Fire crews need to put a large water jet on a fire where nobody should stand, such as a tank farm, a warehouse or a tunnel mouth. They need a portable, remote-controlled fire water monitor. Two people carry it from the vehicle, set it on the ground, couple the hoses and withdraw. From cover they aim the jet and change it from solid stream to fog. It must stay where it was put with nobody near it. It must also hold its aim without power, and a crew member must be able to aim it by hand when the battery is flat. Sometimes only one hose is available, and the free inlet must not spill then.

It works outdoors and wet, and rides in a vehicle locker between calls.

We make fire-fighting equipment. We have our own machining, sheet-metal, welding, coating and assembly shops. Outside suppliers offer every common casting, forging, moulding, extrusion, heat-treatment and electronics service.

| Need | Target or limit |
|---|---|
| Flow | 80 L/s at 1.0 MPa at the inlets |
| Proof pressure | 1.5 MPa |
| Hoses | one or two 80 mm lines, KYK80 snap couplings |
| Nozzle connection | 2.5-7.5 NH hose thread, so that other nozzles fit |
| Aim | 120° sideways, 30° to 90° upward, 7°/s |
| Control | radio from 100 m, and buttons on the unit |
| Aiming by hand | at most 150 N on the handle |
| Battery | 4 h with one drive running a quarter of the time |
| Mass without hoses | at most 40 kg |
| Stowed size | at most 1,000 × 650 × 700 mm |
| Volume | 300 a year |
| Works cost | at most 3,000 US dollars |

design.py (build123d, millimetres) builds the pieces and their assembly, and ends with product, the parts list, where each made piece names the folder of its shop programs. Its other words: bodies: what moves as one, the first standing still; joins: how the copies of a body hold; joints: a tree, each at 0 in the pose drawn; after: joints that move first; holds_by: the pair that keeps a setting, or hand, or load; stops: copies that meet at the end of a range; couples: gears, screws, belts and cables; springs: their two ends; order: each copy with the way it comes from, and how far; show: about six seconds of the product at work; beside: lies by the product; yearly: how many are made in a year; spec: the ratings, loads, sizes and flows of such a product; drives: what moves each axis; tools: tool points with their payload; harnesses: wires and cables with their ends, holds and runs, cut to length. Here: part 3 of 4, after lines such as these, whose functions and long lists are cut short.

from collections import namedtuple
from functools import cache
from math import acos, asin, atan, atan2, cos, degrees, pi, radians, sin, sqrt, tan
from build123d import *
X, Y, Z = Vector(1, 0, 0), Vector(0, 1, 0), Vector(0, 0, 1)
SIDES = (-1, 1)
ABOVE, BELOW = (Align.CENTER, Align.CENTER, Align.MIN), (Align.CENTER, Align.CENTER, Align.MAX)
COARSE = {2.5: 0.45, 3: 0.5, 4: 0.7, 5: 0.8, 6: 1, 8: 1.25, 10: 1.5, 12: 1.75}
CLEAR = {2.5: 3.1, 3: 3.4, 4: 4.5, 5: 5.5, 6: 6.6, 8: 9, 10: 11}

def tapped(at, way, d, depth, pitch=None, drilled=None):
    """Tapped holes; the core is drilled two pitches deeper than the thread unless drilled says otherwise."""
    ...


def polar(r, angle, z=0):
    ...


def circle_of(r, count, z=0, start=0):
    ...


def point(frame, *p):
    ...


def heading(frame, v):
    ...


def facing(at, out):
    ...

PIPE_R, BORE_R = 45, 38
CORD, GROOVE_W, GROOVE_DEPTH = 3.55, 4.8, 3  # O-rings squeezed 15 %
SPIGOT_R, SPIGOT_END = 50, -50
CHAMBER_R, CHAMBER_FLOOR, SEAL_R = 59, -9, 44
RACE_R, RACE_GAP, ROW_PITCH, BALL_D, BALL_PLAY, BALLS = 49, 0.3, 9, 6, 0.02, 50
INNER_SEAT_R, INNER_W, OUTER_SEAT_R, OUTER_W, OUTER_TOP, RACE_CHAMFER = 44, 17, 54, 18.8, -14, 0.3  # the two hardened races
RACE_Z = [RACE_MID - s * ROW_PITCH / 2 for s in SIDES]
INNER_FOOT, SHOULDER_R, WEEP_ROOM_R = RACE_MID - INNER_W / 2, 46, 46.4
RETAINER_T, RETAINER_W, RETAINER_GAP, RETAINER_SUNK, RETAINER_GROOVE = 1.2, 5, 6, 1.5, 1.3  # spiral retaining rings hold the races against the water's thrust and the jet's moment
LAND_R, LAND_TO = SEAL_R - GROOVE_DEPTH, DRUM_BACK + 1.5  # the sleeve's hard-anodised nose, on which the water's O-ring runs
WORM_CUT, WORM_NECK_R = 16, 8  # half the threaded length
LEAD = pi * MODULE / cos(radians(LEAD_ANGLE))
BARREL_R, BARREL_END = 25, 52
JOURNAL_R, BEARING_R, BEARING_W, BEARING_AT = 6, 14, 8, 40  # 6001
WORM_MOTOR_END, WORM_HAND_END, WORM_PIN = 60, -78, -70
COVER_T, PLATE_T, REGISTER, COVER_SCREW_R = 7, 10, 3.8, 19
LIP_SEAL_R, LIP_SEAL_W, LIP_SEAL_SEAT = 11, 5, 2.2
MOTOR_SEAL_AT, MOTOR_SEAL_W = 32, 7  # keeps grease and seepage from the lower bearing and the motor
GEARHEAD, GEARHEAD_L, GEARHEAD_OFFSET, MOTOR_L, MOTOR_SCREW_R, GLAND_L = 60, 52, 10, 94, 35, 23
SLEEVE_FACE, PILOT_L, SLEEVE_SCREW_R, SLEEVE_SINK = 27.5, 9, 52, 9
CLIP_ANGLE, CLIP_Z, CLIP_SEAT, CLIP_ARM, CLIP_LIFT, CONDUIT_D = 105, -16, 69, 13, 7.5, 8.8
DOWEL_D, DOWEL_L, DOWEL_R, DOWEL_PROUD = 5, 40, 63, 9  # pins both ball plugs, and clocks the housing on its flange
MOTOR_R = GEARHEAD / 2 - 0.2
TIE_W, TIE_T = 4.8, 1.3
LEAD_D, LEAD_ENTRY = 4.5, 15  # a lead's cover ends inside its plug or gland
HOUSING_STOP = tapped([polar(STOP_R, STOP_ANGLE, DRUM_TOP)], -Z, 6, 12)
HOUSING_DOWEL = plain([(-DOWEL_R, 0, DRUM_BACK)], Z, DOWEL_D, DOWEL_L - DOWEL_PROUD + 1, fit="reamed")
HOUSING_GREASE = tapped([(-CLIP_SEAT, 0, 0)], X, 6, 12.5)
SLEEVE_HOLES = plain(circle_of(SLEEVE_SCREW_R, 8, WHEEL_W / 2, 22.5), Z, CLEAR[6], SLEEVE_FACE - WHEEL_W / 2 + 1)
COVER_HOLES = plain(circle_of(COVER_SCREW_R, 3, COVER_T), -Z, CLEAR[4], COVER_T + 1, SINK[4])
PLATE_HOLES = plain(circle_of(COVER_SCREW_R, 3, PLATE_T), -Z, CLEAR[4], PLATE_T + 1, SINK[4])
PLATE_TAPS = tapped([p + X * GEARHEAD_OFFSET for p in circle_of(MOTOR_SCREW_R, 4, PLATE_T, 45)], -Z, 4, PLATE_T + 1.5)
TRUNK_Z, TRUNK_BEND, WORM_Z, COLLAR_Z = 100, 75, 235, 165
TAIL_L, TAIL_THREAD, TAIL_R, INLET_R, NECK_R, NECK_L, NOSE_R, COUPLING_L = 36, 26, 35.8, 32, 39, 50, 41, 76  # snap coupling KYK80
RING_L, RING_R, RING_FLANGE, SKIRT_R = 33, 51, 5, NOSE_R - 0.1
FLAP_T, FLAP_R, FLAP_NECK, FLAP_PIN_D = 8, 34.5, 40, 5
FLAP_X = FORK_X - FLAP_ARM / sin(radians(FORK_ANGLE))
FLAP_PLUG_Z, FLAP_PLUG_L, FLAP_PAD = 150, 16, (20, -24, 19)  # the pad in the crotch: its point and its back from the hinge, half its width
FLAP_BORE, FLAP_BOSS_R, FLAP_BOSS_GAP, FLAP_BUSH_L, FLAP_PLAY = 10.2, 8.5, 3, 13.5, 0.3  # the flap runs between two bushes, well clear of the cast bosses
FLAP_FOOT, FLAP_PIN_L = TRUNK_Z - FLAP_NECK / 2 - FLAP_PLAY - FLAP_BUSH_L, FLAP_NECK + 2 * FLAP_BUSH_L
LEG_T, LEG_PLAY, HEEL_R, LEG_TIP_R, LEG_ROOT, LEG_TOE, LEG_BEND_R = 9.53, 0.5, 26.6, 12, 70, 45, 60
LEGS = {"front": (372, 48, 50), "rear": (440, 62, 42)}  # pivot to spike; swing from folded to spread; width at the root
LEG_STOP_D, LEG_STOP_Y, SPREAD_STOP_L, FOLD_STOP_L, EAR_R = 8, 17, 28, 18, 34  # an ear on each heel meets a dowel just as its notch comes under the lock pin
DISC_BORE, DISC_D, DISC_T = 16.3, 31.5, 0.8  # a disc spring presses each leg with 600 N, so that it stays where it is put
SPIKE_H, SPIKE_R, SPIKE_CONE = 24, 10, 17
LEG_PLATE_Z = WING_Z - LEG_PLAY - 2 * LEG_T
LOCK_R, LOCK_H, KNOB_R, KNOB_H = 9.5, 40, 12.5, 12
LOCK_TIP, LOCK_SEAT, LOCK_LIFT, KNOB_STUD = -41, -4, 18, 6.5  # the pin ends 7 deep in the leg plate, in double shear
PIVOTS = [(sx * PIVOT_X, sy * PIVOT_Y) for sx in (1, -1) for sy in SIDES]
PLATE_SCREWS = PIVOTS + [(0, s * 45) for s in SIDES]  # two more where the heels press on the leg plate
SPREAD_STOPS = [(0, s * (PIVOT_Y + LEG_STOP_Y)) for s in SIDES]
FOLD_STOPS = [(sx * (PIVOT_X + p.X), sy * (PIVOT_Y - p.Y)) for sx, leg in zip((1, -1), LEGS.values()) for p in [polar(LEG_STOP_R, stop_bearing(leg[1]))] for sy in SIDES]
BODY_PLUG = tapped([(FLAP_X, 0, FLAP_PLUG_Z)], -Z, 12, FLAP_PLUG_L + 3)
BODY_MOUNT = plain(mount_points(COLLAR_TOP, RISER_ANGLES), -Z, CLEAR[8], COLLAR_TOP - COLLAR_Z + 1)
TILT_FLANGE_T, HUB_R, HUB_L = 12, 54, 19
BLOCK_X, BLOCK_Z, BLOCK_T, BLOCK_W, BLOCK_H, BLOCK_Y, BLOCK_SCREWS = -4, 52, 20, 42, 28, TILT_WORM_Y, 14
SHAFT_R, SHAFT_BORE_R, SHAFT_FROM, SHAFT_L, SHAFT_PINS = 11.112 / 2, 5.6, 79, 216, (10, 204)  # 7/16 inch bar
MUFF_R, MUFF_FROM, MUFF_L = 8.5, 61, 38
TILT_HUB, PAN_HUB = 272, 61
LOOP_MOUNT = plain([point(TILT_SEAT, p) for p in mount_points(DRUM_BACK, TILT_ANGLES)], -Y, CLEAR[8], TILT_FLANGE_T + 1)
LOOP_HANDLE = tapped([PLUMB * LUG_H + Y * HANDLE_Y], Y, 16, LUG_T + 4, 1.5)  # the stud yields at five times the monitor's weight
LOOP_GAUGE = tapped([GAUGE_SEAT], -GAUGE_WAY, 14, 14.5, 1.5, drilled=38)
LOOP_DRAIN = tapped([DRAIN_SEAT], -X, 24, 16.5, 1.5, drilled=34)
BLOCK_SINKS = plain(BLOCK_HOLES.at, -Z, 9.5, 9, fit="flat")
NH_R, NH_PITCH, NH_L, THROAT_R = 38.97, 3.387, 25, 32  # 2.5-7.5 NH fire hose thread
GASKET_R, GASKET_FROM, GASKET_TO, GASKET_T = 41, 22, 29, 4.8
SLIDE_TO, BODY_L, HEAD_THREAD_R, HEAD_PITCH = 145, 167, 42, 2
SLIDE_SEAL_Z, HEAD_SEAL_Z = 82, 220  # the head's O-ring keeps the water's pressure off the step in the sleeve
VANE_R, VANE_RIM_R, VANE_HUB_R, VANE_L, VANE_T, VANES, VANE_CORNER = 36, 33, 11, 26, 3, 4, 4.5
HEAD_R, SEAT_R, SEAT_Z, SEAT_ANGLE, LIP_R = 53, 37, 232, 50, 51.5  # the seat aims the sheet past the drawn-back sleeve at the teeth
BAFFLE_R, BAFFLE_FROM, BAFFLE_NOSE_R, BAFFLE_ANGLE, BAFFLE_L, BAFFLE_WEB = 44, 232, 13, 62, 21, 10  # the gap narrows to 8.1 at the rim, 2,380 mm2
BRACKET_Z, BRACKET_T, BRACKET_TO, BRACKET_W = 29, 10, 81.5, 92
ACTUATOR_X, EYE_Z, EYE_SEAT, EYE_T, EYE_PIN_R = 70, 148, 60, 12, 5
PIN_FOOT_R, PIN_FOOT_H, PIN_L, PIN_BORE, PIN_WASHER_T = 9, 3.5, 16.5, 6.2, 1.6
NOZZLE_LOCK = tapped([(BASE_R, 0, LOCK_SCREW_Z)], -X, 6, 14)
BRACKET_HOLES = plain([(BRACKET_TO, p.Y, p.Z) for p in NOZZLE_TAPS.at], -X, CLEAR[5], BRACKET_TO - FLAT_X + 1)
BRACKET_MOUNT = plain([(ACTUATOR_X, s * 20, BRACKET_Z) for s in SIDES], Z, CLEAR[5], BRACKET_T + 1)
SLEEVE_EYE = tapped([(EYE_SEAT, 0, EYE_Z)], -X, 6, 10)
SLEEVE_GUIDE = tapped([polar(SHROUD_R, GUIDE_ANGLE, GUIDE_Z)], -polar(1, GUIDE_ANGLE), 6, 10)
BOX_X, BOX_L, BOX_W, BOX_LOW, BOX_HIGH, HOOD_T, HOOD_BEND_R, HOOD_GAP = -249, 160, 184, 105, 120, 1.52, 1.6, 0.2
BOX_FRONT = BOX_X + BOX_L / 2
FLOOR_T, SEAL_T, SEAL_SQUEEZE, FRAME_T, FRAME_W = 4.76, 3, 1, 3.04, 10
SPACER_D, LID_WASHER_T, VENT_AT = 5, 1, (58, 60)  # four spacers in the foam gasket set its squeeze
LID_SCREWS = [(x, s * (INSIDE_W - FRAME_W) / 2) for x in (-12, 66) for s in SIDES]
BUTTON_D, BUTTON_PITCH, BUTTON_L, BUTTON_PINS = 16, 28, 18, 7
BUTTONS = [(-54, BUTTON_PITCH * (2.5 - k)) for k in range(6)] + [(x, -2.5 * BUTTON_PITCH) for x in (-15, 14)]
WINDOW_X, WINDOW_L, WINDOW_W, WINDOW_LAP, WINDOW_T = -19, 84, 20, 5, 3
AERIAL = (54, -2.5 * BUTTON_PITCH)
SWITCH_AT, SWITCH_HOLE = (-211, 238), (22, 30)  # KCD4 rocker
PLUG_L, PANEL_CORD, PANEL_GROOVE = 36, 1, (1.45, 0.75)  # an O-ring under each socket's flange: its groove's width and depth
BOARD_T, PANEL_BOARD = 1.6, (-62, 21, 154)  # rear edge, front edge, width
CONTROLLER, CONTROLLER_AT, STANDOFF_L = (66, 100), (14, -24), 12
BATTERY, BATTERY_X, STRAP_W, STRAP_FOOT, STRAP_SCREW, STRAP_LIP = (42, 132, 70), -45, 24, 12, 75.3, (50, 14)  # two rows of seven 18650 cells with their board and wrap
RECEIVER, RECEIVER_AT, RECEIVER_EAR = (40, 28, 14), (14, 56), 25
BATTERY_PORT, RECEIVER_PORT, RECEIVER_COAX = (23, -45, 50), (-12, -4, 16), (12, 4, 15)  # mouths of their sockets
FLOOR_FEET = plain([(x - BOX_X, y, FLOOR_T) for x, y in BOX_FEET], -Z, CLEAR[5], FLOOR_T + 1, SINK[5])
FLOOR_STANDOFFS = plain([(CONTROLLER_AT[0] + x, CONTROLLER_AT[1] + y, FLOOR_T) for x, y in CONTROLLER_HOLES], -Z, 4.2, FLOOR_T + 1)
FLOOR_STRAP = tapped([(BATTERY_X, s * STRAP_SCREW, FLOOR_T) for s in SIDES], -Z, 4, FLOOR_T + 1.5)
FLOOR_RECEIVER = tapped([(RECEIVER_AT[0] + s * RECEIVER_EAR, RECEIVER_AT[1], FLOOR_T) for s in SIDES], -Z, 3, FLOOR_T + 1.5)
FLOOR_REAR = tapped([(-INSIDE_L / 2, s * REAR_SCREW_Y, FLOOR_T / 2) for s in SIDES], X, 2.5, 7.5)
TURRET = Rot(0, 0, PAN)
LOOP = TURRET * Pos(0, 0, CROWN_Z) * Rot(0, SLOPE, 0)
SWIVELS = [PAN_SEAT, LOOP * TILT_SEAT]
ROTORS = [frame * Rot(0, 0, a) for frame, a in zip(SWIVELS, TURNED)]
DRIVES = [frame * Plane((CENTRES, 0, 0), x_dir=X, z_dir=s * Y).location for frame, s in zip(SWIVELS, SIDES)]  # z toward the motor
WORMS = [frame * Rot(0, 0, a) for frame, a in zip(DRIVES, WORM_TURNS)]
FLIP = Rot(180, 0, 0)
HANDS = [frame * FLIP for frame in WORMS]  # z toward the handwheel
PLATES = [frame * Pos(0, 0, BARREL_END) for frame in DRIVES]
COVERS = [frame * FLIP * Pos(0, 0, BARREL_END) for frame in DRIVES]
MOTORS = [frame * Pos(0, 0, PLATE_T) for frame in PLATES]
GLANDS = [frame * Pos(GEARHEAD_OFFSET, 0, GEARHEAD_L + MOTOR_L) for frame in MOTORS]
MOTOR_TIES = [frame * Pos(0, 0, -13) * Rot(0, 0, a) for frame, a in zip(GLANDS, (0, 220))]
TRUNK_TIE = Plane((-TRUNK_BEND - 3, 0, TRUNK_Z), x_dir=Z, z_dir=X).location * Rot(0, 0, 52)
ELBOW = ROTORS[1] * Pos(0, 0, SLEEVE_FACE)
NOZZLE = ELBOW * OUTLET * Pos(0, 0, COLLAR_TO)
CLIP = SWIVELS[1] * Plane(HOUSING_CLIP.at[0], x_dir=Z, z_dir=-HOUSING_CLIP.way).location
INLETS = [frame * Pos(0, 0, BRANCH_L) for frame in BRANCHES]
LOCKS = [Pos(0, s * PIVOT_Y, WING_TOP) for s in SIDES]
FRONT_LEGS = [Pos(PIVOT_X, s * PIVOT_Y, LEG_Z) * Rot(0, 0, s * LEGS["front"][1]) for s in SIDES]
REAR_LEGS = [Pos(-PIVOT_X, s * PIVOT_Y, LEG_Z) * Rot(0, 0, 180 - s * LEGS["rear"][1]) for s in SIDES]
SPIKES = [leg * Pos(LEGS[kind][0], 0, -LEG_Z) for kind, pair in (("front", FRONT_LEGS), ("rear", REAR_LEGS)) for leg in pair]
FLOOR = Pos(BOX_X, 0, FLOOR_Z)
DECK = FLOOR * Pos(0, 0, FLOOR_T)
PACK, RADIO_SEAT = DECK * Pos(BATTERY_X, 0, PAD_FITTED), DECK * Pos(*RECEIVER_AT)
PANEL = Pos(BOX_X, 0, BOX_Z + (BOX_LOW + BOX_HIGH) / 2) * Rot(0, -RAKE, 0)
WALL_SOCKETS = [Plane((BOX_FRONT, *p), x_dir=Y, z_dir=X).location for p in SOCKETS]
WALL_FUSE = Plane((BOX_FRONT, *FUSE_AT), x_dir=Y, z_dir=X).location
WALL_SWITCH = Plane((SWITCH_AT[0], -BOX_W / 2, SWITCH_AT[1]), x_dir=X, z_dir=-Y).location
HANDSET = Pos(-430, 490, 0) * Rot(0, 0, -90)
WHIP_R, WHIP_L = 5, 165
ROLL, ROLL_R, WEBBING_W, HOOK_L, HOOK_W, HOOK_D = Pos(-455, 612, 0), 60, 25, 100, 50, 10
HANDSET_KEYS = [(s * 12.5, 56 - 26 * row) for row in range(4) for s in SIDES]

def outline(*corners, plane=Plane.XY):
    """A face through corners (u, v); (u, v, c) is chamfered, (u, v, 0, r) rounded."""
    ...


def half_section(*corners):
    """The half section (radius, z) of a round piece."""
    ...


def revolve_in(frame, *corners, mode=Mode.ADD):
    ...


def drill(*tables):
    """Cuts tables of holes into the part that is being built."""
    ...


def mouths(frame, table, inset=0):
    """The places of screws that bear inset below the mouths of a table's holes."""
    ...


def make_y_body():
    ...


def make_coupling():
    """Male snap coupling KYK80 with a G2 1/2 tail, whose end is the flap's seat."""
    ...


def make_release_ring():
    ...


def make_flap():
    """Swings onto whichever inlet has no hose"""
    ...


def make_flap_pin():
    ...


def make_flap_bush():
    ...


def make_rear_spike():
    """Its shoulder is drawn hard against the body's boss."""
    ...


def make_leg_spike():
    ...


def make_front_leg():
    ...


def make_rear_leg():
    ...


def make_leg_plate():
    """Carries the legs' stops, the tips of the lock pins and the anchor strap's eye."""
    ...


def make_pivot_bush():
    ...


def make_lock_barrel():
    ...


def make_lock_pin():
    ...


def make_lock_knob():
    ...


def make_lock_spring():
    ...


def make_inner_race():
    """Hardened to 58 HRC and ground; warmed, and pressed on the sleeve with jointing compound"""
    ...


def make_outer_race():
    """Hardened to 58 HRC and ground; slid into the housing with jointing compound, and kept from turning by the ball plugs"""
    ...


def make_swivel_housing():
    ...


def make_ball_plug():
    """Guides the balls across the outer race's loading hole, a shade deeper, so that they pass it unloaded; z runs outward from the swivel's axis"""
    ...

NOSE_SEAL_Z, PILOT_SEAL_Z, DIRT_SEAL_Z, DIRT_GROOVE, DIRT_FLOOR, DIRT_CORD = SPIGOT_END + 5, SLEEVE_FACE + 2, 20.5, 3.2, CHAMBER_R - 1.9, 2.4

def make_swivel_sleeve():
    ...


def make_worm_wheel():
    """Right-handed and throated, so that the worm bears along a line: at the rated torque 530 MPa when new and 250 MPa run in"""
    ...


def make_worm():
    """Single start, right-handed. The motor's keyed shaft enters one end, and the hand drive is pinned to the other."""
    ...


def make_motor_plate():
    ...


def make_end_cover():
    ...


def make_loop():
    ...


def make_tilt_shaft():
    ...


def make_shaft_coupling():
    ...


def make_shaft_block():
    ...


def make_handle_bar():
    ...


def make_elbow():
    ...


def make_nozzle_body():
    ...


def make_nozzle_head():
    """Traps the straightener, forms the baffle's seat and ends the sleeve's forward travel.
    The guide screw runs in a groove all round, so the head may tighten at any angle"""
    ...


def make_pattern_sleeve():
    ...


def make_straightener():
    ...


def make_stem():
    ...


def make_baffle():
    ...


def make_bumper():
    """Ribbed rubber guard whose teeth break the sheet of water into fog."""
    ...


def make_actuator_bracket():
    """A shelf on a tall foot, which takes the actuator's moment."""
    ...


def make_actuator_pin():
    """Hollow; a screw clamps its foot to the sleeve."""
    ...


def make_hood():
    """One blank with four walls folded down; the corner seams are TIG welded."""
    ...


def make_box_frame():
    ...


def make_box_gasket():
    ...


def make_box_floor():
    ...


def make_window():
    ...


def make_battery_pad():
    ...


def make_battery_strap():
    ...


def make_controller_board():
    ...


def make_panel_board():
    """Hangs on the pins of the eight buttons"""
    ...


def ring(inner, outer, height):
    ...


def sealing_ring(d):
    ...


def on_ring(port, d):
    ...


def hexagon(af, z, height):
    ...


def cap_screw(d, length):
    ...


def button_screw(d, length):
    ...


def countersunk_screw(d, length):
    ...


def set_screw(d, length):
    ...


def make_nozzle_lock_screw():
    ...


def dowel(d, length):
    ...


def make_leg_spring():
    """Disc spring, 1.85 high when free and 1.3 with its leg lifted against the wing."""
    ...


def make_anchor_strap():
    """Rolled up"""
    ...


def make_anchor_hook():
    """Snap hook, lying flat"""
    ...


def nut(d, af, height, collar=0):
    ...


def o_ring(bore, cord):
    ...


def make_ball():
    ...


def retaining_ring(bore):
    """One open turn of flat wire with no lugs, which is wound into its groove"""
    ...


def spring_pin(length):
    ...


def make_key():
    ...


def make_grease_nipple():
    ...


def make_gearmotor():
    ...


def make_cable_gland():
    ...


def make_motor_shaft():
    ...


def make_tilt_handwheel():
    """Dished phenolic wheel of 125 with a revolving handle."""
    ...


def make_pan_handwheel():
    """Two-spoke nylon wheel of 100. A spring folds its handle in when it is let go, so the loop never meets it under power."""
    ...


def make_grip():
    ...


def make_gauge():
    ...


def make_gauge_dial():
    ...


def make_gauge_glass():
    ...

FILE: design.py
def make_drain_valve():
    with BuildPart() as part:
        revolve(half_section((0, -14), (12, -14, 1), (12, 0), (16, 0), (16, 3), (13, 3), (13, 15, 1.5), (3, 15), (3, 8), (0, 8)), Axis.Z)
        hexagon(27, 3, 10)
    return part.part


def make_conduit_clip():
    with BuildPart() as part:
        Cylinder(6, 2, align=ABOVE)
        with Locations((0, 0, 1)):
            Box(CLIP_ARM, 10, 1, align=(Align.MIN, Align.CENTER, Align.MIN))
        with Locations(facing((CLIP_ARM, 0, CLIP_LIFT), Y)):
            Cylinder(CONDUIT_D / 2 + 1.8, 10)
            Hole(CONDUIT_D / 2)
        Hole(CLEAR[5] / 2)
    return part.part


def tie_eye(r):
    return r + TIE_T + CONDUIT_D / 2


@cache
def cable_tie(r):
    """One loop round a pipe or motor of radius r, the other round the conduit."""
    with BuildPart() as part:
        with BuildSketch():
            for mode, wall in ((Mode.ADD, TIE_T), (Mode.SUBTRACT, 0)):
                Circle(r + wall, mode=mode)
                with Locations((tie_eye(r), 0)):
                    Circle(CONDUIT_D / 2 + wall, mode=mode)
        extrude(amount=TIE_W / 2, both=True)
        with Locations((tie_eye(r) + CONDUIT_D / 2 + 3, 0)):
            Box(5, 7, TIE_W + 2)
    return part.part


ACTUATOR_Z = BRACKET_Z + BRACKET_T
ACTUATOR_PORT, ACTUATOR_PLUG_L = facing((ACTUATOR_X, -62, ACTUATOR_Z + 10), -Y), 32  # the mouth of its M8 socket


def make_actuator():
    """Screw actuator with its motor beside the tube"""
    with BuildPart() as part:
        with BuildSketch(Plane.XY.offset(ACTUATOR_Z)):
            with Locations((ACTUATOR_X, -12)):
                RectangleRounded(38, 80, 14)
        extrude(amount=20)
        with Locations((ACTUATOR_X, -32, ACTUATOR_Z)):
            Cylinder(18, 72, align=ABOVE)
        with Locations((ACTUATOR_X, 0, ACTUATOR_Z)):
            Cylinder(13, 76, align=ABOVE)
        with Locations((ACTUATOR_X, 0, ACTUATOR_Z + 20)):
            Cylinder(7.05, 60, align=ABOVE, mode=Mode.SUBTRACT)
        with Locations(ACTUATOR_PORT):
            Cylinder(4, 12, align=BELOW)
        drill(ACTUATOR_TAPS)
    return part.part


ACTUATOR_TAPS = tapped([p + Z * BRACKET_T for p in BRACKET_MOUNT.at], Z, 5, 12)


def make_actuator_plug():
    """M8 cable plug whose gland closes on the lead's sleeve"""
    floor = ACTUATOR_PLUG_L - LEAD_ENTRY
    with BuildPart() as part:
        revolve(half_section((0, 0), (4, 0), (4, -7), (6, -7, 0.5), (6, 3, 0.5), (5, 3), (5, 22), (5.8, 22), (5.8, ACTUATOR_PLUG_L, 0, 2), (LEAD_D / 2, ACTUATOR_PLUG_L), (LEAD_D / 2, floor), (0, floor)), Axis.Z)
    return part.part


def make_actuator_rod():
    with BuildPart() as part:
        with Locations((ACTUATOR_X, 0, EYE_Z - 11)):
            Cylinder(7, EYE_Z - ACTUATOR_Z - 32, align=BELOW)
            Cylinder(5, 5, align=ABOVE)
        with Locations(facing((ACTUATOR_X, 0, EYE_Z), X)):
            Cylinder(9, EYE_T)
            Hole(EYE_PIN_R)
    return part.part


def make_button():
    with BuildPart() as part:
        revolve(half_section((0, -BUTTON_L), (BUTTON_D / 2, -BUTTON_L, 0.5), (BUTTON_D / 2, 0), (9, 0), (9, 2, 1.2), (6.4, 2), (6.4, 1), (6, 1), (6, 2.2), (0, 2.2)), Axis.Z)
        with Locations(*[(s * BUTTON_PINS / 2, 0, -BUTTON_L) for s in SIDES]):
            Cylinder(0.6, 3.2, align=BELOW)
    return part.part


SOCKET_L, FUSE_L, AERIAL_L, SWITCH_L = 12, 26, 10, 20  # behind the panel's face


def make_socket():
    width, depth = PANEL_GROOVE
    with BuildPart() as part:
        revolve(half_section((0, -SOCKET_L), (8, -SOCKET_L, 0.5), (8, depth), (8 + width, depth), (8 + width, 0), (10.2, 0), (10.2, 2), (8, 2), (8, 8, 0.5), (6.3, 8), (6.3, 2), (0, 2)), Axis.Z)
    return part.part


def make_plug():
    """Its gland closes on the conduit."""
    with BuildPart() as part:
        revolve(half_section((0, 2), (6.2, 2), (6.2, 8), (8, 8), (8, 3), (9.3, 3, 0.4), (9.3, 12, 0.6), (7.2, 12), (7.2, 24), (5.8, 28), (7, 29), (7, PLUG_L, 1), (CONDUIT_D / 2, PLUG_L),
                             (CONDUIT_D / 2, PLUG_L - LEAD_ENTRY), (0, PLUG_L - LEAD_ENTRY)), Axis.Z)
    return part.part


def make_socket_cap():
    """Rubber cap that hangs from the charge socket by its strap."""
    with BuildPart() as part:
        add(Pos(0, 0, 2) * ring(7.75, 11.5, 2))
        extrude(outline((10, 2), (13, 2), (15, 14), (-6, 29), (-7, 27), (12.5, 13), (11, 4), (10, 4), plane=Plane.YZ), 3, both=True)
        revolve_in(facing((0, -5, 26), (0, -0.9, 0.3)), (0, 0), (9.5, 0, 0, 2), (9.5, 16), (7.8, 16), (7.8, 3), (0, 3))
    return part.part


def make_fuse_holder():
    with BuildPart() as part:
        revolve(half_section((0, -FUSE_L), (5, -FUSE_L), (5, -10), (6, -10), (6, 0), (9, 0), (9, 4), (7.5, 4), (7.5, 14, 0, 2), (0, 14)), Axis.Z)
    return part.part


def make_aerial_socket():
    width, depth = PANEL_GROOVE
    with BuildPart() as part:
        revolve(half_section((0, -AERIAL_L), (2, -AERIAL_L), (2, -3), (3.175, -3), (3.175, 12, 0.4), (2.3, 12), (2.3, 9), (0, 9)), Axis.Z)
        hexagon(11, -HOOD_T - 2, 2)
        add(Pos(0, 0, -HOOD_T - depth) * ring(3.175, 3.25 + width, depth), mode=Mode.SUBTRACT)
    return part.part


def make_aerial():
    """A whip that is screwed onto the panel's socket for use"""
    with BuildPart() as part:
        revolve(half_section((3.175, 0), (WHIP_R, 0, 0.5), (WHIP_R, 25), (3, 40), (2.5, WHIP_L, 0, 2), (0, WHIP_L), (0, 6), (3.175, 6)), Axis.Z)
    return part.part


def make_vent():
    """Lets the sealed box breathe"""
    with BuildPart() as part:
        revolve(half_section((0, -7), (3, -7, 0.5), (3, 0), (0, 0)), Axis.Z)
        hexagon(10, 0, 4)
    return part.part


def make_rocker_switch():
    with BuildPart() as part:
        with BuildSketch():
            RectangleRounded(30, 36, 3)
        extrude(amount=5)
        extrude(outline((-14, 5), (14, 5), (12, 13, 0, 2), (-1, 9, 0, 10), (-13, 9, 0, 2), plane=Plane.YZ), 11, both=True)
        Box(SWITCH_HOLE[0] - 0.2, SWITCH_HOLE[1] - 0.2, SWITCH_L, align=BELOW)
        for s in SIDES:  # snap arms
            edge = s * SWITCH_HOLE[1] / 2
            extrude(outline((edge - s, -HOOD_T), (edge + s * 0.5, -HOOD_T), (edge - s, -14), plane=Plane.YZ), 4, both=True)
    return part.part

def make_battery():
    with BuildPart() as part:
        Box(*BATTERY, align=ABOVE)
        fillet(part.edges(), 3)
        with Locations(BATTERY_PORT):
            Box(4, 17, 10, align=(Align.MAX, Align.CENTER, Align.CENTER))
    return part.part


def make_receiver():
    with BuildPart() as part:
        Box(*RECEIVER, align=ABOVE)
        with Locations(RECEIVER_PORT):
            Box(5, 10, 4, align=BELOW)
        with Locations(RECEIVER_COAX):
            Cylinder(1, 2, align=BELOW)
        Box(2 * RECEIVER_EAR + 8, 10, 2, align=ABOVE)
        with Locations(*[(s * RECEIVER_EAR, 0) for s in SIDES]):
            Hole(CLEAR[3] / 2)
    return part.part


HANDSET_SIZE, KEY_WELL, KEY_SIZE, GUARD_L = (68, 160, 42), 2, 21, 14
HANDSET_CORNERS = [Pos(sx * HANDSET_SIZE[0] / 2, sy * HANDSET_SIZE[1] / 2) * Rot(0, 0, 90 * k) for k, (sx, sy) in enumerate(((1, 1), (-1, 1), (-1, -1), (1, -1)))]
HANDSET_SCREWS = [Vector(0, -58, HANDSET_SIZE[2] - 2)] + [point(at, -4, -4, HANDSET_SIZE[2] + 1) for at in HANDSET_CORNERS]
HANDSET_LAMP_Y = -69


def make_handset():
    width, length, height = HANDSET_SIZE
    rows = sorted({y for x, y in HANDSET_KEYS})
    with BuildPart() as part:
        Box(width, length, height, align=ABOVE)
        fillet(part.edges(), 4)
        # the well of the keys, with ribs between the rows and a ramp below each column
        with Locations((0, (rows[0] + rows[-1]) / 2, height)):
            Box(56, rows[-1] - rows[0] + 24, KEY_WELL, align=BELOW, mode=Mode.SUBTRACT)
        with Locations(*[(s * 26.5, y - 13, height - KEY_WELL) for s in SIDES for y in rows]):
            Box(5, 4, KEY_WELL + 1.5, align=ABOVE)
        for x in {x for x, y in HANDSET_KEYS}:
            extrude(outline((rows[0] - 12, height - KEY_WELL), (rows[0] - 12, height), (rows[0] - 21, height), plane=Plane.YZ.offset(1.2 * x)), 7.5, both=True, mode=Mode.SUBTRACT)
        # the lamps' slot, the label's recess, the screw's seat and the lanyard's eye
        with Locations((0, HANDSET_LAMP_Y, height)):
            Box(24, 6, 2, align=BELOW, mode=Mode.SUBTRACT)
        with Locations((-23, -57, height)):
            Box(10, 24, 0.4, align=BELOW, mode=Mode.SUBTRACT)
        with Locations(HANDSET_SCREWS[0]):
            Cylinder(3.5, 2, align=ABOVE, mode=Mode.SUBTRACT)
        with Locations((0, -length / 2 - 2, height / 2)):
            Box(14, 8, 5)
            Box(8, 3, 5, mode=Mode.SUBTRACT)
    return part.part


def make_handset_key():
    with BuildPart() as part:
        with BuildSketch():
            RectangleRounded(KEY_SIZE, KEY_SIZE, 4)
        extrude(amount=1.5)
        with BuildSketch(Plane.XY.offset(1.5)):
            RectangleRounded(KEY_SIZE - 4, KEY_SIZE - 4, 3)
        extrude(amount=2, taper=10)
    return part.part


def make_handset_guard():
    """Rubber corner, with a cap that a screw holds."""
    height = HANDSET_SIZE[2]
    with BuildPart() as part:
        extrude(outline((-GUARD_L, 0), (0, 0, 0, 4), (0, -GUARD_L), (3, -GUARD_L), (3, 3, 0, 7), (-GUARD_L, 3)), height)
        extrude(outline((-GUARD_L, -4), (-4, -GUARD_L), (3, -GUARD_L), (3, 3, 0, 7), (-GUARD_L, 3), plane=Plane.XY.offset(height)), 2.5)
        extrude(outline((-11, -3), (-3, -11), (0.5, -11), (0.5, 0.5, 0, 4.5), (-11, 0.5), plane=Plane.XY.offset(height + 1)), 2, mode=Mode.SUBTRACT)
    return part.part


def make_handset_screw():
    """The cross-recessed head of a case screw"""
    with BuildPart() as part:
        revolve(half_section((0, 0), (2.5, 0), (2.5, 1.5, 0, 1), (0, 1.5)), Axis.Z)
        with Locations((0, 0, 1.5)), PolarLocations(0, 2, angular_range=180):
            Box(2.6, 0.5, 1.6, mode=Mode.SUBTRACT)
    return part.part


def make_handset_grip():
    with BuildPart() as part:
        Box(4.5, 60, 20, align=(Align.MIN, Align.CENTER, Align.CENTER))
        fillet(part.faces().sort_by(Axis.X)[-1].edges(), 2)
    return part.part


def make_handset_lamp():
    with BuildPart() as part:
        Box(6, 4, 1, align=ABOVE)
    return part.part


BALL_ANGLES = [180 + 360 * k / BALLS for k in range(BALLS)]  # the loading hole is at 180

if __name__ == "__main__":
    coupling, release_ring, front_leg, rear_leg, leg_spike, pivot_bush = make_coupling(), make_release_ring(), make_front_leg(), make_rear_leg(), make_leg_spike(), make_pivot_bush()
    lock_barrel, lock_pin, lock_knob, lock_spring = make_lock_barrel(), make_lock_pin(), make_lock_knob(), make_lock_spring()
    housing, sleeve, wheel, worm, motor_plate, end_cover = make_swivel_housing(), make_swivel_sleeve(), make_worm_wheel(), make_worm(), make_motor_plate(), make_end_cover()
    gearmotor, motor_shaft, ball, ball_plug, key, nipple = make_gearmotor(), make_motor_shaft(), make_ball(), make_ball_plug(), make_key(), make_grease_nipple()
    inner_race, outer_race = make_inner_race(), make_outer_race()
    inner_retainer, outer_retainer = retaining_ring(INNER_SEAT_R - RETAINER_SUNK), retaining_ring(OUTER_SEAT_R + RETAINER_SUNK - RETAINER_W)
    inner_ring, outer_ring, lip_seal = ring(JOURNAL_R, 8.55, BEARING_W), ring(8.85, BEARING_R, BEARING_W), ring(JOURNAL_R, LIP_SEAL_R, LIP_SEAL_W)
    button, panel_nut, wall_socket, plug, standoff = make_button(), nut(16, 19, 3), make_socket(), make_plug(), ring(1.5, 2.1, STANDOFF_L)
    short_pin, long_pin, handset_key, handset_guard = spring_pin(16), spring_pin(26), make_handset_key(), make_handset_guard()
    gland, water_seal, behind = make_cable_gland(), o_ring(2 * (SEAL_R - GROOVE_DEPTH), CORD), Pos(0, 0, -HOOD_T) * FLIP
    spacer, lid_washer = ring(1.6, SPACER_D / 2, SEAL_T - SEAL_SQUEEZE), ring(1.55, 3.75, LID_WASHER_T)
    flap_bush, leg_spring, motor_seal = make_flap_bush(), make_leg_spring(), ring(WORM_NECK_R, BEARING_R, MOTOR_SEAL_W)
    handset_screw, handset_grip, handset_lamp = make_handset_screw(), make_handset_grip(), make_handset_lamp()
    block = LOOP * Pos(BLOCK_X, BLOCK_Y, BLOCK_Z)
    gauge_port, drain_port = mouths(LOOP, LOOP_GAUGE)[0], mouths(LOOP, LOOP_DRAIN)[0]
    gauge, handle = on_ring(gauge_port, 14), mouths(LOOP, LOOP_HANDLE)[0]
    keys = [HANDSET * Pos(*p, HANDSET_SIZE[2] - KEY_WELL) for p in HANDSET_KEYS]
    bearing_seats = (-BEARING_AT - BEARING_W, BEARING_AT)

    assembly = Compound(children=[
        Location() * make_y_body(),  # Y body-1
        *[at * coupling for at in INLETS],  # Coupling
        *[at * Pos(0, 0, NECK_L - RING_L) * release_ring for at in INLETS],  # Release ring
        *[at * Pos(0, 0, -2) * o_ring(2 * TAIL_R, 2.65) for at in INLETS],  # Inlet O-ring
        Pos(FLAP_X, 0, TRUNK_Z) * make_flap(),  # Flap-1
        *[Pos(FLAP_X, 0, z) * flap_bush for z in (FLAP_FOOT, TRUNK_Z + FLAP_NECK / 2 + FLAP_PLAY)],  # Flap bush
        Pos(FLAP_X, 0, FLAP_FOOT) * make_flap_pin(),  # Flap pin-1
        Pos(BODY_PLUG.at[0]) * set_screw(12, FLAP_PLUG_L),  # Flap plug-1
        Pos(FLAP_X, 0, 0) * make_rear_spike(),  # Rear spike-1
        *[at * front_leg for at in FRONT_LEGS],  # Front leg
        *[at * rear_leg for at in REAR_LEGS],  # Rear leg
        *[at * leg_spike for at in SPIKES],  # Leg spike
        *[at * Pos(0, 0, SPIKE_H + LEG_T) * button_screw(8, 20) for at in SPIKES],  # Spike screw
        *[Pos(*p, LEG_PLATE_Z + LEG_T - DISC_T) * pivot_bush for p in PLATE_SCREWS],  # Pivot bush
        Pos(0, 0, LEG_PLATE_Z) * make_leg_plate(),  # Leg plate-1
        *[Pos(*p, LEG_PLATE_Z + LEG_T - DISC_T) * leg_spring for p in PIVOTS],  # Leg spring
        *[Pos(*p, LEG_PLATE_Z) * dowel(LEG_STOP_D, SPREAD_STOP_L) for p in SPREAD_STOPS],  # Spread stop
        *[Pos(*p, LEG_PLATE_Z) * dowel(LEG_STOP_D, FOLD_STOP_L) for p in FOLD_STOPS],  # Fold stop
        *[Pos(*p, LEG_PLATE_Z) * FLIP * button_screw(10, 35) for p in PLATE_SCREWS],  # Pivot screw
        *[at * lock_barrel for at in LOCKS],  # Lock barrel
        *[at * lock_pin for at in LOCKS],  # Lock pin
        *[at * Pos(0, 0, LOCK_SEAT) * lock_spring for at in LOCKS],  # Lock spring
        *[at * Pos(0, 0, LOCK_H) * lock_knob for at in LOCKS],  # Lock knob
        *[at * housing for at in SWIVELS],  # Swivel housing
        *[at * Pos(0, 0, SPIGOT_END + 3 + GROOVE_W / 2) * o_ring(2 * (SPIGOT_R - GROOVE_DEPTH), CORD) for at in SWIVELS],  # Spigot O-ring
        *[Pos(p.X, p.Y, COLLAR_Z) * FLIP * cap_screw(8, 45) for p in BODY_MOUNT.at],  # Riser screw
        *[at * FLIP * cap_screw(8, 25) for at in mouths(LOOP, LOOP_MOUNT, TILT_FLANGE_T)],  # Flange screw
        *[at * sleeve for at in ROTORS],  # Swivel sleeve
        *[at * Pos(0, 0, NOSE_SEAL_Z + GROOVE_W / 2) * o_ring(2 * LAND_R - 1, CORD) for at in SWIVELS],  # Swivel O-ring
        *[at * Pos(0, 0, PILOT_SEAL_Z + GROOVE_W / 2) * water_seal for at in ROTORS],  # Pilot O-ring
        *[at * Pos(0, 0, DIRT_SEAL_Z + DIRT_GROOVE / 2) * o_ring(2 * CHAMBER_R - 4, DIRT_CORD) for at in ROTORS],  # Dirt O-ring
        *[at * cap_screw(6, 20) for frame in ROTORS for at in mouths(frame, SLEEVE_HOLES, SLEEVE_SINK)],  # Sleeve screw
        *[at * wheel for at in ROTORS],  # Worm wheel
        *[at * key for at in ROTORS],  # Wheel key
        *[at * inner_race for at in ROTORS],  # Inner race
        *[at * Pos(0, 0, INNER_FOOT - RETAINER_GROOVE) * inner_retainer for at in ROTORS],  # Inner retaining ring
        *[at * outer_race for at in SWIVELS],  # Outer race
        *[at * Pos(0, 0, OUTER_TOP + RETAINER_GROOVE - RETAINER_T) * outer_retainer for at in SWIVELS],  # Outer retaining ring
        *[at * Pos(polar(RACE_R, a, z)) * ball for at in SWIVELS for z in RACE_Z for a in BALL_ANGLES],  # Ball
        *[at * Plane((0, 0, z), x_dir=Z, z_dir=-X).location * ball_plug for at in SWIVELS for z in RACE_Z],  # Ball plug
        *[at * Pos(HOUSING_DOWEL.at[0] - Z * DOWEL_PROUD) * dowel(DOWEL_D, DOWEL_L) for at in SWIVELS],  # Housing dowel
        *[mouths(at, HOUSING_STOP)[0] * cap_screw(6, 10) for at in SWIVELS],  # Stop screw
        *[mouths(at, HOUSING_GREASE)[0] * nipple for at in SWIVELS],  # Grease nipple
        *[at * worm for at in WORMS],  # Worm
        *[at * Pos(0, 0, z) * inner_ring for at in DRIVES for z in bearing_seats],  # Bearing inner ring
        *[at * Pos(0, 0, z) * outer_ring for at in DRIVES for z in bearing_seats],  # Bearing outer ring
        *[at * end_cover for at in COVERS],  # End cover
        *[at * Pos(0, 0, LIP_SEAL_SEAT - LIP_SEAL_W) * lip_seal for at in COVERS],  # Shaft seal
        *[at * Pos(0, 0, MOTOR_SEAL_AT) * motor_seal for at in DRIVES],  # Motor seal
        *[at * motor_plate for at in PLATES],  # Motor plate
        *[at * countersunk_screw(4, 16) for c, p in zip(COVERS, PLATES) for at in mouths(c, COVER_HOLES) + mouths(p, PLATE_HOLES)],  # Cover screw
        *[at * gearmotor for at in MOTORS],  # Gearmotor
        *[at * gland for at in GLANDS],  # Cable gland
        *[at * Pos(0, 0, BARREL_END + PLATE_T) * motor_shaft for at in WORMS],  # Gearmotor shaft
        *[at * cap_screw(4, 60) for frame in PLATES for at in mouths(frame, PLATE_TAPS, -GEARHEAD_L)],  # Motor screw
        HANDS[0] * Pos(0, 0, PAN_HUB) * make_pan_handwheel(),  # Pan handwheel-1
        LOOP * make_loop(),  # Loop-1
        HANDS[1] * Pos(0, 0, MUFF_FROM) * make_shaft_coupling(),  # Shaft coupling-1
        HANDS[1] * Pos(0, 0, SHAFT_FROM) * make_tilt_shaft(),  # Tilt shaft-1
        HANDS[1] * Pos(0, 0, TILT_HUB) * make_tilt_handwheel(),  # Tilt handwheel-1
        *[HANDS[1] * Pos(0, 0, z) * short_pin for z in (-WORM_PIN, SHAFT_FROM + SHAFT_PINS[0])],  # Coupling pin
        *[at * Pos(0, 0, z) * long_pin for at, z in zip(HANDS, (-WORM_PIN, SHAFT_FROM + SHAFT_PINS[1]))],  # Handwheel pin
        block * make_shaft_block(),  # Shaft block-1
        *[at * cap_screw(5, 25) for at in mouths(block, BLOCK_SINKS, BLOCK_SINKS.depth)],  # Block screw
        handle * make_handle_bar(),  # Handle bar-1
        handle * make_grip(),  # Grip-1
        gauge_port * sealing_ring(14),  # Gauge seal-1
        gauge * make_gauge(),  # Gauge-1
        gauge * Pos(0, 0, 35) * make_gauge_dial(),  # Gauge dial-1
        gauge * Pos(0, 0, 39) * make_gauge_glass(),  # Gauge glass-1
        drain_port * sealing_ring(24),  # Drain seal-1
        on_ring(drain_port, 24) * make_drain_valve(),  # Drain valve-1
        CLIP * make_conduit_clip(),  # Conduit clip-1
        CLIP * Pos(0, 0, 2) * button_screw(5, 10),  # Clip screw-1
        TRUNK_TIE * cable_tie(PIPE_R),  # Trunk tie-1
        *[at * cable_tie(MOTOR_R) for at in MOTOR_TIES],  # Motor tie
        ELBOW * make_elbow(),  # Elbow-1
        NOZZLE * make_nozzle_body(),  # Nozzle body-1
        mouths(NOZZLE, NOZZLE_LOCK, 0.3)[0] * make_nozzle_lock_screw(),  # Nozzle lock screw-1
        NOZZLE * Pos(0, 0, GASKET_TO - GASKET_T) * ring(THROAT_R + 0.5, GASKET_R - 0.5, GASKET_T),  # Nozzle gasket-1
        NOZZLE * Pos(0, 0, SLIDE_SEAL_Z + GROOVE_W / 2) * water_seal,  # Sleeve O-ring-1
        NOZZLE * Pos(0, 0, HEAD_SEAL_Z + GROOVE_W / 2) * o_ring(2 * (HEAD_R - GROOVE_DEPTH), CORD),  # Head O-ring-1
        NOZZLE * make_pattern_sleeve(),  # Pattern sleeve-1
        NOZZLE * Pos(0, 0, BODY_L - VANE_L) * make_straightener(),  # Straightener-1
        NOZZLE * make_nozzle_head(),  # Nozzle head-1
        NOZZLE * make_stem(),  # Stem-1
        NOZZLE * Pos(0, 0, BAFFLE_FROM) * make_baffle(),  # Baffle-1
        NOZZLE * Pos(0, 0, BAFFLE_FROM + BAFFLE_WEB) * nut(12, 18, 10.8, 3.6),  # Baffle nut-1
        NOZZLE * Rot(0, 0, 8) * make_bumper(),  # Bumper-1
        mouths(NOZZLE, SLEEVE_GUIDE, -0.5)[0] * set_screw(6, 12),  # Guide screw-1
        NOZZLE * make_actuator_bracket(),  # Actuator bracket-1
        *[at * cap_screw(5, 45) for at in mouths(NOZZLE, BRACKET_HOLES)],  # Bracket screw
        NOZZLE * make_actuator(),  # Actuator-1
        NOZZLE * make_actuator_rod(),  # Actuator rod-1
        NOZZLE * ACTUATOR_PORT * make_actuator_plug(),  # Actuator plug-1
        *[at * cap_screw(5, 20) for at in mouths(NOZZLE, BRACKET_MOUNT)],  # Actuator screw
        mouths(NOZZLE, SLEEVE_EYE)[0] * make_actuator_pin(),  # Actuator pin-1
        mouths(NOZZLE, SLEEVE_EYE, -PIN_L)[0] * ring(3.2, 9, PIN_WASHER_T),  # Pin washer-1
        mouths(NOZZLE, SLEEVE_EYE, -PIN_L - PIN_WASHER_T)[0] * cap_screw(6, 25),  # Pin screw-1
        FLOOR * make_box_floor(),  # Box floor-1
        *[at * countersunk_screw(5, 16) for at in mouths(FLOOR, FLOOR_FEET)],  # Floor screw
        DECK * make_box_gasket(),  # Box gasket-1
        DECK * Pos(0, 0, SEAL_T - SEAL_SQUEEZE) * make_box_frame(),  # Box frame-1
        PANEL * make_hood(),  # Hood-1
        *[DECK * Pos(*p) * spacer for p in LID_SCREWS],  # Gasket spacer
        *[FLOOR * Pos(*p) * FLIP * lid_washer for p in LID_SCREWS],  # Hood screw washer
        *[FLOOR * Pos(*p, -LID_WASHER_T) * FLIP * button_screw(3, 12) for p in LID_SCREWS],  # Hood screw
        *[at * button_screw(2.5, 8) for at in mouths(FLOOR, FLOOR_REAR, -HOOD_T)],  # Hood rear screw
        FLOOR * Pos(*VENT_AT) * FLIP * make_vent(),  # Vent-1
        PANEL * Pos(WINDOW_X, 0, -HOOD_T - WINDOW_T) * make_window(),  # Window-1
        *[PANEL * Pos(*p) * button for p in BUTTONS],  # Button
        *[at * wall_socket for at in WALL_SOCKETS[:2]],  # Socket
        WALL_SOCKETS[2] * wall_socket,  # Charge socket-1
        *[at * Pos(0, 0, PANEL_GROOVE[1] / 2) * o_ring(16, PANEL_CORD) for at in WALL_SOCKETS],  # Socket O-ring
        *[at * behind * panel_nut for at in [PANEL * Pos(*p) for p in BUTTONS] + WALL_SOCKETS],  # Panel nut
        *[at * plug for at in WALL_SOCKETS[:2]],  # Plug
        WALL_SOCKETS[2] * make_socket_cap(),  # Socket cap-1
        WALL_FUSE * make_fuse_holder(),  # Fuse holder-1
        WALL_FUSE * behind * nut(12, 15, 3),  # Fuse nut-1
        WALL_SWITCH * make_rocker_switch(),  # Main switch-1
        PANEL * Pos(*AERIAL) * make_aerial_socket(),  # Aerial socket-1
        PANEL * Pos(*AERIAL, -HOOD_T - PANEL_GROOVE[1] / 2) * o_ring(6.5, PANEL_CORD),  # Aerial O-ring-1
        PANEL * Pos(*AERIAL) * nut(6.35, 8, 2.5),  # Aerial nut-1
        PANEL * Pos(0, 0, -BUTTON_L - BOARD_T) * make_panel_board(),  # Panel board-1
        *[FLOOR * Pos(p.X, p.Y) * standoff for p in FLOOR_STANDOFFS.at],  # Standoff
        FLOOR * Pos(*CONTROLLER_AT, STANDOFF_L) * make_controller_board(),  # Controller board-1
        *[at * button_screw(3, 6) for at in mouths(FLOOR, FLOOR_STANDOFFS, FLOOR_T - STANDOFF_L - BOARD_T) + mouths(FLOOR, FLOOR_RECEIVER, -2)],  # Board screw
        RADIO_SEAT * make_receiver(),  # Receiver-1
        DECK * Pos(BATTERY_X, 0) * make_battery_pad(),  # Battery pad-1
        PACK * make_battery(),  # Battery-1
        DECK * Pos(BATTERY_X, 0) * make_battery_strap(),  # Battery strap-1
        *[at * button_screw(4, 6) for at in mouths(FLOOR, FLOOR_STRAP, -HOOD_T)],  # Strap screw
        HANDSET * facing((46, -WHIP_L / 2, WHIP_R), Y) * make_aerial(),  # Aerial-1
        HANDSET * make_handset(),  # Handset-1
        keys[0] * handset_key,  # Handset stop key-1
        keys[6] * handset_key,  # Handset start key-1
        *[at * handset_key for at in keys[1:6] + keys[7:]],  # Handset key
        *[HANDSET * at * handset_guard for at in HANDSET_CORNERS],  # Handset guard
        *[HANDSET * Pos(p) * handset_screw for p in HANDSET_SCREWS],  # Handset screw
        *[HANDSET * Rot(0, 0, a) * Pos(HANDSET_SIZE[0] / 2, 0, HANDSET_SIZE[2] / 2) * handset_grip for a in (0, 180)],  # Handset grip
        *[HANDSET * Pos(s * 8, HANDSET_LAMP_Y, HANDSET_SIZE[2] - 2) * handset_lamp for s in SIDES],  # Handset lamp
        ROLL * make_anchor_strap(),  # Anchor strap-1
        HANDSET * Pos(85, -5, 2) * Rot(0, 0, 90) * make_anchor_hook(),  # Anchor hook-1
    ])

# ---------------------------------------------------------------- product

RED, BLACK, ANODISED, RUBBER, STEEL, ALLOY = "#d60f1e paint", "#1c1d20 paint", "black anodised", "black rubber", "stainless steel", "aluminium"
A356, A6061, S304, S440 = "aluminium A356", "aluminium 6061-T6", "stainless steel 304", "stainless steel 440C"  # the castings are treated to T6
GEARMOTOR = "brushed DC gear motor 24 V 50 W, 60 mm, 1:50, 5 N m at 65 rpm, with two-channel Hall encoder, suppressed, IP65"
ACTUATOR = "linear actuator 24 V 30 W, 1200 N, 5 mm/s, stroke 30, with end switches and M8 socket, suppressed, IP65"
GAUGE = "liquid-filled pressure gauge 60 mm, 0 to 2.5 MPa, back entry M14x1.5"
RADIO = "radio handset, 8 keys, 433 MHz, 150 m, IP65"
WORM_BEARING = "ball bearing 6001-2RS C3, 12x28x8, sealed and greased for life"  # C3, as both rings are pressed


def made(name, material, finish, *threads):
    return name, {"folder": name.lower().replace(" ", "_"), "material": material, "finish": finish, **({"threads": sum(threads, [])} if threads else {})}


def bought(name, what, finish=STEEL, material=None, grams=None, *threads, **more):
    facts = {**more, "bought": what, "finish": finish, "material": material, "grams": grams, "threads": sum(threads, [])}
    return name, {word: value for word, value in facts.items() if value}


def thread(male, d, start, end, pitch=None, frame=Location()):
    return [{"male": male, "d": d, "pitch": pitch or COARSE[d], "from": point(frame, 0, 0, start), "to": point(frame, 0, 0, end)}]


def taps(*tables):
    return [{"male": False, "d": t.d, "pitch": t.pitch, "from": p, "to": p + t.way * t.depth} for t in tables for p in t.at]


def copies(name, count, lot=1):
    """The names of the lot-th set of count copies."""
    return [f"{name}-{count * (lot - 1) + k + 1}" for k in range(count)]


def put(names, way=None, travel=0, frame=Location(), **more):
    step = {"put": [names] if isinstance(names, str) else names, **more}
    return step if way is None else {**step, "from": heading(frame, way), "travel": travel}


def group(name, *steps):
    return {"group": name, "steps": list(steps)}


def swivel_fixed(n):
    return [f"{name}-{n}" for name in ("Swivel housing", "Outer race", "Outer retaining ring", "Spigot O-ring", "Swivel O-ring", "Stop screw", "Grease nipple", "Housing dowel",
                                       "End cover", "Shaft seal", "Motor seal", "Motor plate", "Gearmotor", "Cable gland")] + [
        *copies("Ball", 2 * BALLS, n), *copies("Ball plug", 2, n), *copies("Bearing outer ring", 2, n), *copies("Cover screw", 6, n), *copies("Motor screw", 4, n)]


def swivel_turning(n):
    return [f"{name}-{n}" for name in ("Swivel sleeve", "Pilot O-ring", "Dirt O-ring", "Worm wheel", "Wheel key", "Inner race", "Inner retaining ring")] + copies("Sleeve screw", 8, n)

def worm_turning(n):
    return [f"Worm-{n}", f"Gearmotor shaft-{n}", f"Handwheel pin-{n}", *copies("Bearing inner ring", 2, n)]


def swivel_steps(n, axis, turning_pipe):
    """Builds one swivel with its drive on the bench, round its turning pipe."""
    fixed, rotor, drive = SWIVELS[n - 1], ROTORS[n - 1], DRIVES[n - 1]
    balls, screws = copies("Ball", 2 * BALLS, n), copies("Cover screw", 6, n)
    loading = [put(name, -X, 40, fixed, turn={"at": fixed.position, "axis": heading(fixed, Z), "angle": 180 - a if a < 360 else 540 - a})
               for name, a in sorted(zip(balls, 2 * BALL_ANGLES), key=lambda pair: abs(pair[1] - 360))]
    bearings = [put([f"Bearing {which} ring-{2 * n - 1 + k}" for which in ("inner", "outer")], s * Z, 50, drive) for k, s in enumerate(SIDES)]
    return group(f"{axis} swivel",
                 put(turning_pipe),
                 group(f"{axis} sleeve", put(f"Swivel sleeve-{n}"), put(f"Pilot O-ring-{n}", Z, 15, rotor), put(f"Dirt O-ring-{n}", Z, 25, rotor)),
                 put(f"@{axis} sleeve", -Z, 30, rotor), put(copies("Sleeve screw", 8, n), -Z, 100, rotor), put(f"Wheel key-{n}", X, 20, rotor), put(f"Worm wheel-{n}", -Z, 70, rotor),
                 put(f"Inner race-{n}", -Z, 45, rotor), put(f"Inner retaining ring-{n}", -Z, 25, rotor),
                 group(f"{axis} housing", put(f"Swivel housing-{n}"), put(f"Spigot O-ring-{n}", -Z, 15, fixed), put(f"Swivel O-ring-{n}", -Z, 15, fixed),
                       put(f"Outer race-{n}", Z, 70, fixed), put(f"Outer retaining ring-{n}", Z, 50, fixed), put(f"Stop screw-{n}", Z, 20, fixed), put(f"Grease nipple-{n}", -X, 20, fixed)),
                 put(f"@{axis} housing", -Z, 100, fixed), *loading, put(copies("Ball plug", 2, n), -X, 30, fixed), put(f"Housing dowel-{n}", -Z, 40, fixed),
                 put(f"Worm-{n}", Z, 140, drive, lead=LEAD, at=drive.position), put(f"Motor seal-{n}", Z, 50, drive), *bearings,
                 group(f"{axis} cover", put(f"End cover-{n}"), put(f"Shaft seal-{n}", Z, 15, drive)),
                 put(f"@{axis} cover", -Z, 40, drive), put(screws[:3], -Z, 25, drive), put(f"Motor plate-{n}", Z, 30, drive), put(screws[3:], Z, 25, drive),
                 put([f"Gearmotor-{n}", f"Gearmotor shaft-{n}"], Z, 40, drive), put(copies("Motor screw", 4, n), Z, 180, drive), put(f"Cable gland-{n}", Z, 15, drive))


JET, TILT_AXIS = heading(NOZZLE, Z), heading(SWIVELS[1], -Z)
HAND = {-1: "right", 1: "left"}
LEG_JOINTS = [(f"{HAND[s]} {kind} leg", f"{kind.capitalize()} leg-{k + 1}", 2 * j + k + 1, s, s * SIDES[j] * LEGS[kind][1]) for j, kind in enumerate(LEGS) for k, s in enumerate(SIDES)]
HANDSET_PARTS = ["Handset-1", "Handset stop key-1", "Handset start key-1",
                 *[copy for name, count in (("key", 6), ("guard", 4), ("screw", 5), ("grip", 2), ("lamp", 2)) for copy in copies(f"Handset {name}", count)]]


def end(copy, by, frame, at, out, row=X, **more):
    return {"on": copy, "by": by, "at": point(frame, Vector(at)), "out": heading(frame, out), "row": heading(frame, row), **more}


def header(ref, **more):
    return {"board": "Controller board-1", "ref": ref, **more}


def contacts(n, r, z):
    return {str(k): point(WALL_SOCKETS[n - 1], p) for k, p in enumerate(circle_of(r, CONTACTS[n - 1], z), 1)}


def socket_cups(n):
    return end(["Socket-1", "Socket-2", "Charge socket-1"][n - 1], "solder", WALL_SOCKETS[n - 1], (0, 0, -SOCKET_L), -Z, pins=contacts(n, 3.5, -SOCKET_L))


def wall_plug(n):
    z = PLUG_L - LEAD_ENTRY
    return end(f"Socket-{n}", "solder", WALL_SOCKETS[n - 1], (0, 0, z), Z, drawn=f"Plug-{n}", pins=contacts(n, 2.6, z), keyed=f"{CONTACTS[n - 1]} pins")


def motor_lead(n):
    return end(f"Gearmotor-{n}", "lead", GLANDS[n - 1], (0, 0, GLAND_L - LEAD_ENTRY), Z, drawn=f"Cable gland-{n}")


def tied(copy, frame, r):
    return {"by": copy, "at": point(frame, tie_eye(r), 0, 0), "along": heading(frame, Z)}


def motor_pair(axis, start, finish, amps, pins=(1, 1), kind="", step=1):
    return [[f"{axis}_{pole}", f"{start}.{pins[0] + k}", f"{finish}.{pins[1] + k * step}", f"AWG20 {kind}{colour}", amps] for k, (pole, colour) in enumerate(zip("AB", WIRE_COLOURS[axis]))]


def link(start, finish, *nets, pins=(1, 1), kind=""):
    colours = [*("red", "white", "green")[:len(nets) - 1], "black"]
    return [[net, f"{start}.{pins[0] + k}", f"{finish}.{pins[1] + k}", f"AWG26 {kind}{colour}", 0.1] for k, (net, colour) in enumerate(zip(nets, colours))]


def encoder(axis, start, finish, pins, kind=""):
    return link(start, finish, "+5V", f"{axis}_HALL1", f"{axis}_HALL2", "GND", pins=pins, kind=kind)


def on_turret(*places):
    return [point(TURRET, *p) for p in places]


WIRE_COLOURS = {"PAN": ("brown", "blue"), "TILT": ("orange", "violet"), "JET": ("yellow", "grey")}
MOTOR_AMPS, ACTUATOR_AMPS, PACK_AMPS, CONDUIT = 2.75, 1.25, 7, "grey conduit 6"  # flexible metal conduit
CONTACTS = (6, 8, 3)  # of the three wall sockets

# Rails. 25.9 V, 7 A: battery, 8 A fuse, main switch, controller J1. The switch is the stop that cuts all drives; the charge socket lies between it and the fuse.
#        5 V, 1 A: converter U5 on the controller, for its processor, both encoders, the receiver (J6) and the panel board with its eight buttons and seven lamps (J5).
# Pan motor, 2.75 A: bridge U2 (limit 3.3 A), J2; its encoder J7; first socket, pan conduit.
# Tilt motor, 2.75 A: bridge U3 (limit 3.3 A), J3; its encoder J8; second socket, tilt conduit.
# Pattern actuator, 1.25 A, with end switches of its own: bridge U4 (limit 1.7 A), J4, second socket, tilt conduit, and a plug that is drawn to take the nozzle off.
# A divider measures the pack, for the charge lamps and to pulse the rail down to the motors' 24 V. There are no brakes: the worms lock themselves.
# The encoders end the ranges and reverse the automatic sweep. Each bridge reports its own current; the stop screws, a degree past the ranges, are touched at a crawl to find zero.
HARNESSES = [
    {"name": "Power", "after": "Box gasket-1",
     "ends": {"battery": end("Battery-1", "XT60", PACK, BATTERY_PORT, X, Y), "board": header("J1"), "charger": socket_cups(3),
              "fuse": end("Fuse holder-1", "solder", WALL_FUSE, (-5, 0, 7 - FUSE_L), -X, Z, pitch=6),
              "switch": end("Main switch-1", "spade 6.3", WALL_SWITCH, (0, 0, -SWITCH_L), -Z, Y, pitch=11)},
     "holds": {"y": {"at": (-206, -46, 206), "along": X}},
     "runs": [["battery", 95, (-240, -48, 222), (-228, -50, 228), "y", 65, (-188, -30, 192), "fuse"], ["board", 105, (-246, -68, 215), (-230, -64, 224), "y"],
              ["y", 78, (-192, -36, 218), (-204, -40, 238), "switch"], ["y", 50, (-200, -62, 194), "charger"]],
     "wires": [["PACK", "battery.1", "fuse.1", "AWG16 silicone red", PACK_AMPS], ["FUSED", "fuse.2", "switch.1", "AWG16 silicone red", PACK_AMPS], ["FUSED", "fuse.2", "charger.1", "AWG18 silicone red", 2],
               ["VBAT", "switch.2", "board.3", "AWG16 silicone red", PACK_AMPS], ["GND", "battery.2", "board.1", "AWG16 silicone black", PACK_AMPS], ["GND", "battery.2", "charger.2", "AWG18 silicone black", 2]]},
    {"name": "Pan socket", "after": "Box gasket-1", "ends": {"pan": header("J2", keyed="white housing"), "hall": header("J7", keyed="white housing"), "socket": socket_cups(1)},
     "runs": [{"via": ["pan", 145, (-230, 16, 222), (-222, 30, 242), "socket"], "cover": "twisted"}, {"via": ["hall", 165, (-258, 28, 222), (-232, 44, 240), "socket"], "cover": "twisted"}],
     "wires": motor_pair("PAN", "pan", "socket", MOTOR_AMPS) + encoder("PAN", "hall", "socket", (1, 3))},
    {"name": "Tilt socket", "after": "Box gasket-1",
     "ends": {"tilt": header("J3", keyed="red housing"), "jet": header("J4", keyed="blue housing"), "hall": header("J8", keyed="red housing"), "socket": socket_cups(2)},
     "runs": [*[{"via": [name, 145, (-232, y, 222), (-222, y, 242), "socket"], "cover": "twisted"} for name, y in (("tilt", -6), ("jet", -22))],
              {"via": ["hall", 165, (-258, 4, 222), (-236, 8, 242), "socket"], "cover": "twisted"}],
     "wires": motor_pair("TILT", "tilt", "socket", MOTOR_AMPS) + motor_pair("JET", "jet", "socket", ACTUATOR_AMPS, (1, 3)) + encoder("TILT", "hall", "socket", (1, 5))},
    {"name": "Panel link", "after": "Box gasket-1", "ends": {"board": header("J5"), "panel": {"board": "Panel board-1", "ref": "J1"}},
     "runs": [{"via": ["board", 160, (-250, -20, 215), (-243, 35, 212), "panel"], "cover": "sleeve"}], "wires": link("board", "panel", "+5V", "SDA", "SCL", "GND")},
    {"name": "Receiver link", "after": "Box gasket-1", "ends": {"board": header("J6"), "radio": end("Receiver-1", "JST PH 3", RADIO_SEAT, RECEIVER_PORT, Z, Y)},
     "runs": [{"via": ["board", 95, (-250, 10, 202), "radio"], "cover": "twisted"}], "wires": link("board", "radio", "+5V", "RX", "GND")},
    {"name": "Aerial lead", "after": "Box gasket-1",
     "ends": {"radio": end("Receiver-1", "U.FL", RADIO_SEAT, RECEIVER_COAX, Z, Y, exit=X), "aerial": end("Aerial socket-1", "lead", PANEL, (*AERIAL, -AERIAL_L), -Z)},
     "holds": {"tape": {"by": "tape", "on": "Hood-1", "at": (BOX_FRONT - HOOD_T - 0.7, -10, 245), "along": -Y}},
     "runs": [["radio", 170, (-190, 66, 196), (-178, 45, 238), "tape", 85, (-183, -58, 247), "aerial"]], "cables": [{"kind": "coax", "d": 1.13, "from": "radio", "to": "aerial"}]},
    {"name": "Pan conduit", "ends": {"plug": wall_plug(1), "motor": motor_lead(1)}, "holds": {"tie": tied("Motor tie-1", MOTOR_TIES[0], MOTOR_R)},
     "runs": [{"via": ["plug", 188, (-117, 55, 212), (-119, 115, 222), "tie"], "cover": CONDUIT}, {"via": ["tie", 120, (-112, 240, 235), (-95, 256, 235), "motor"], "cover": "sleeve"}],
     "wires": motor_pair("PAN", "plug", "motor", MOTOR_AMPS, kind="flex ") + encoder("PAN", "plug", "motor", (3, 3), "flex ")},
    {"name": "Tilt conduit", "ends": {"plug": wall_plug(2), "motor": motor_lead(2),
                                      "actuator": end("Actuator-1", "M8 3", NOZZLE * ACTUATOR_PORT, (0, 0, ACTUATOR_PLUG_L - LEAD_ENTRY), Z, drawn="Actuator plug-1")},
     "holds": {"trunk": tied("Trunk tie-1", TRUNK_TIE, PIPE_R), "tie": tied("Motor tie-2", MOTOR_TIES[1], MOTOR_R),
               "clip": {"by": "Conduit clip-1", "at": point(CLIP, CLIP_ARM, 0, CLIP_LIFT), "along": heading(CLIP, Y)},
               "y": {"at": point(CLIP, CLIP_ARM + 7, 35, CLIP_LIFT + 9), "along": heading(TURRET, (1, 0.4, 0))}},
     "runs": [{"via": ["plug", 150, (-108, -12, 195), (-116, -34, 155), "trunk", 345, (17, -56, 94), (100, -85, 83), "clip", 38, "y", 125, *on_turret((245, -95, 118), (285, -88, 100)), "tie"], "cover": CONDUIT},
              {"via": ["tie", 200, *on_turret((345, -70, 100), (372, -78, 128), (402, -98, 112), (392, -110, 80)), "motor"], "cover": "sleeve"},
              {"via": ["y", 300, *on_turret((240, -60, 155), (272, 20, 213)), "actuator"], "cover": "sleeve"}],
     "wires": motor_pair("TILT", "plug", "motor", MOTOR_AMPS, kind="flex ")
              + motor_pair("JET", "plug", "actuator", ACTUATOR_AMPS, (3, 1), "flex ", step=2)  # IEC 61076-2-104: a three-pole M8 has the contacts 1, 3 and 4
              + encoder("TILT", "plug", "motor", (5, 3), "flex ")},
]

product = {
    "name": "Portable remote-controlled fire water monitor",
    "yearly": 300,
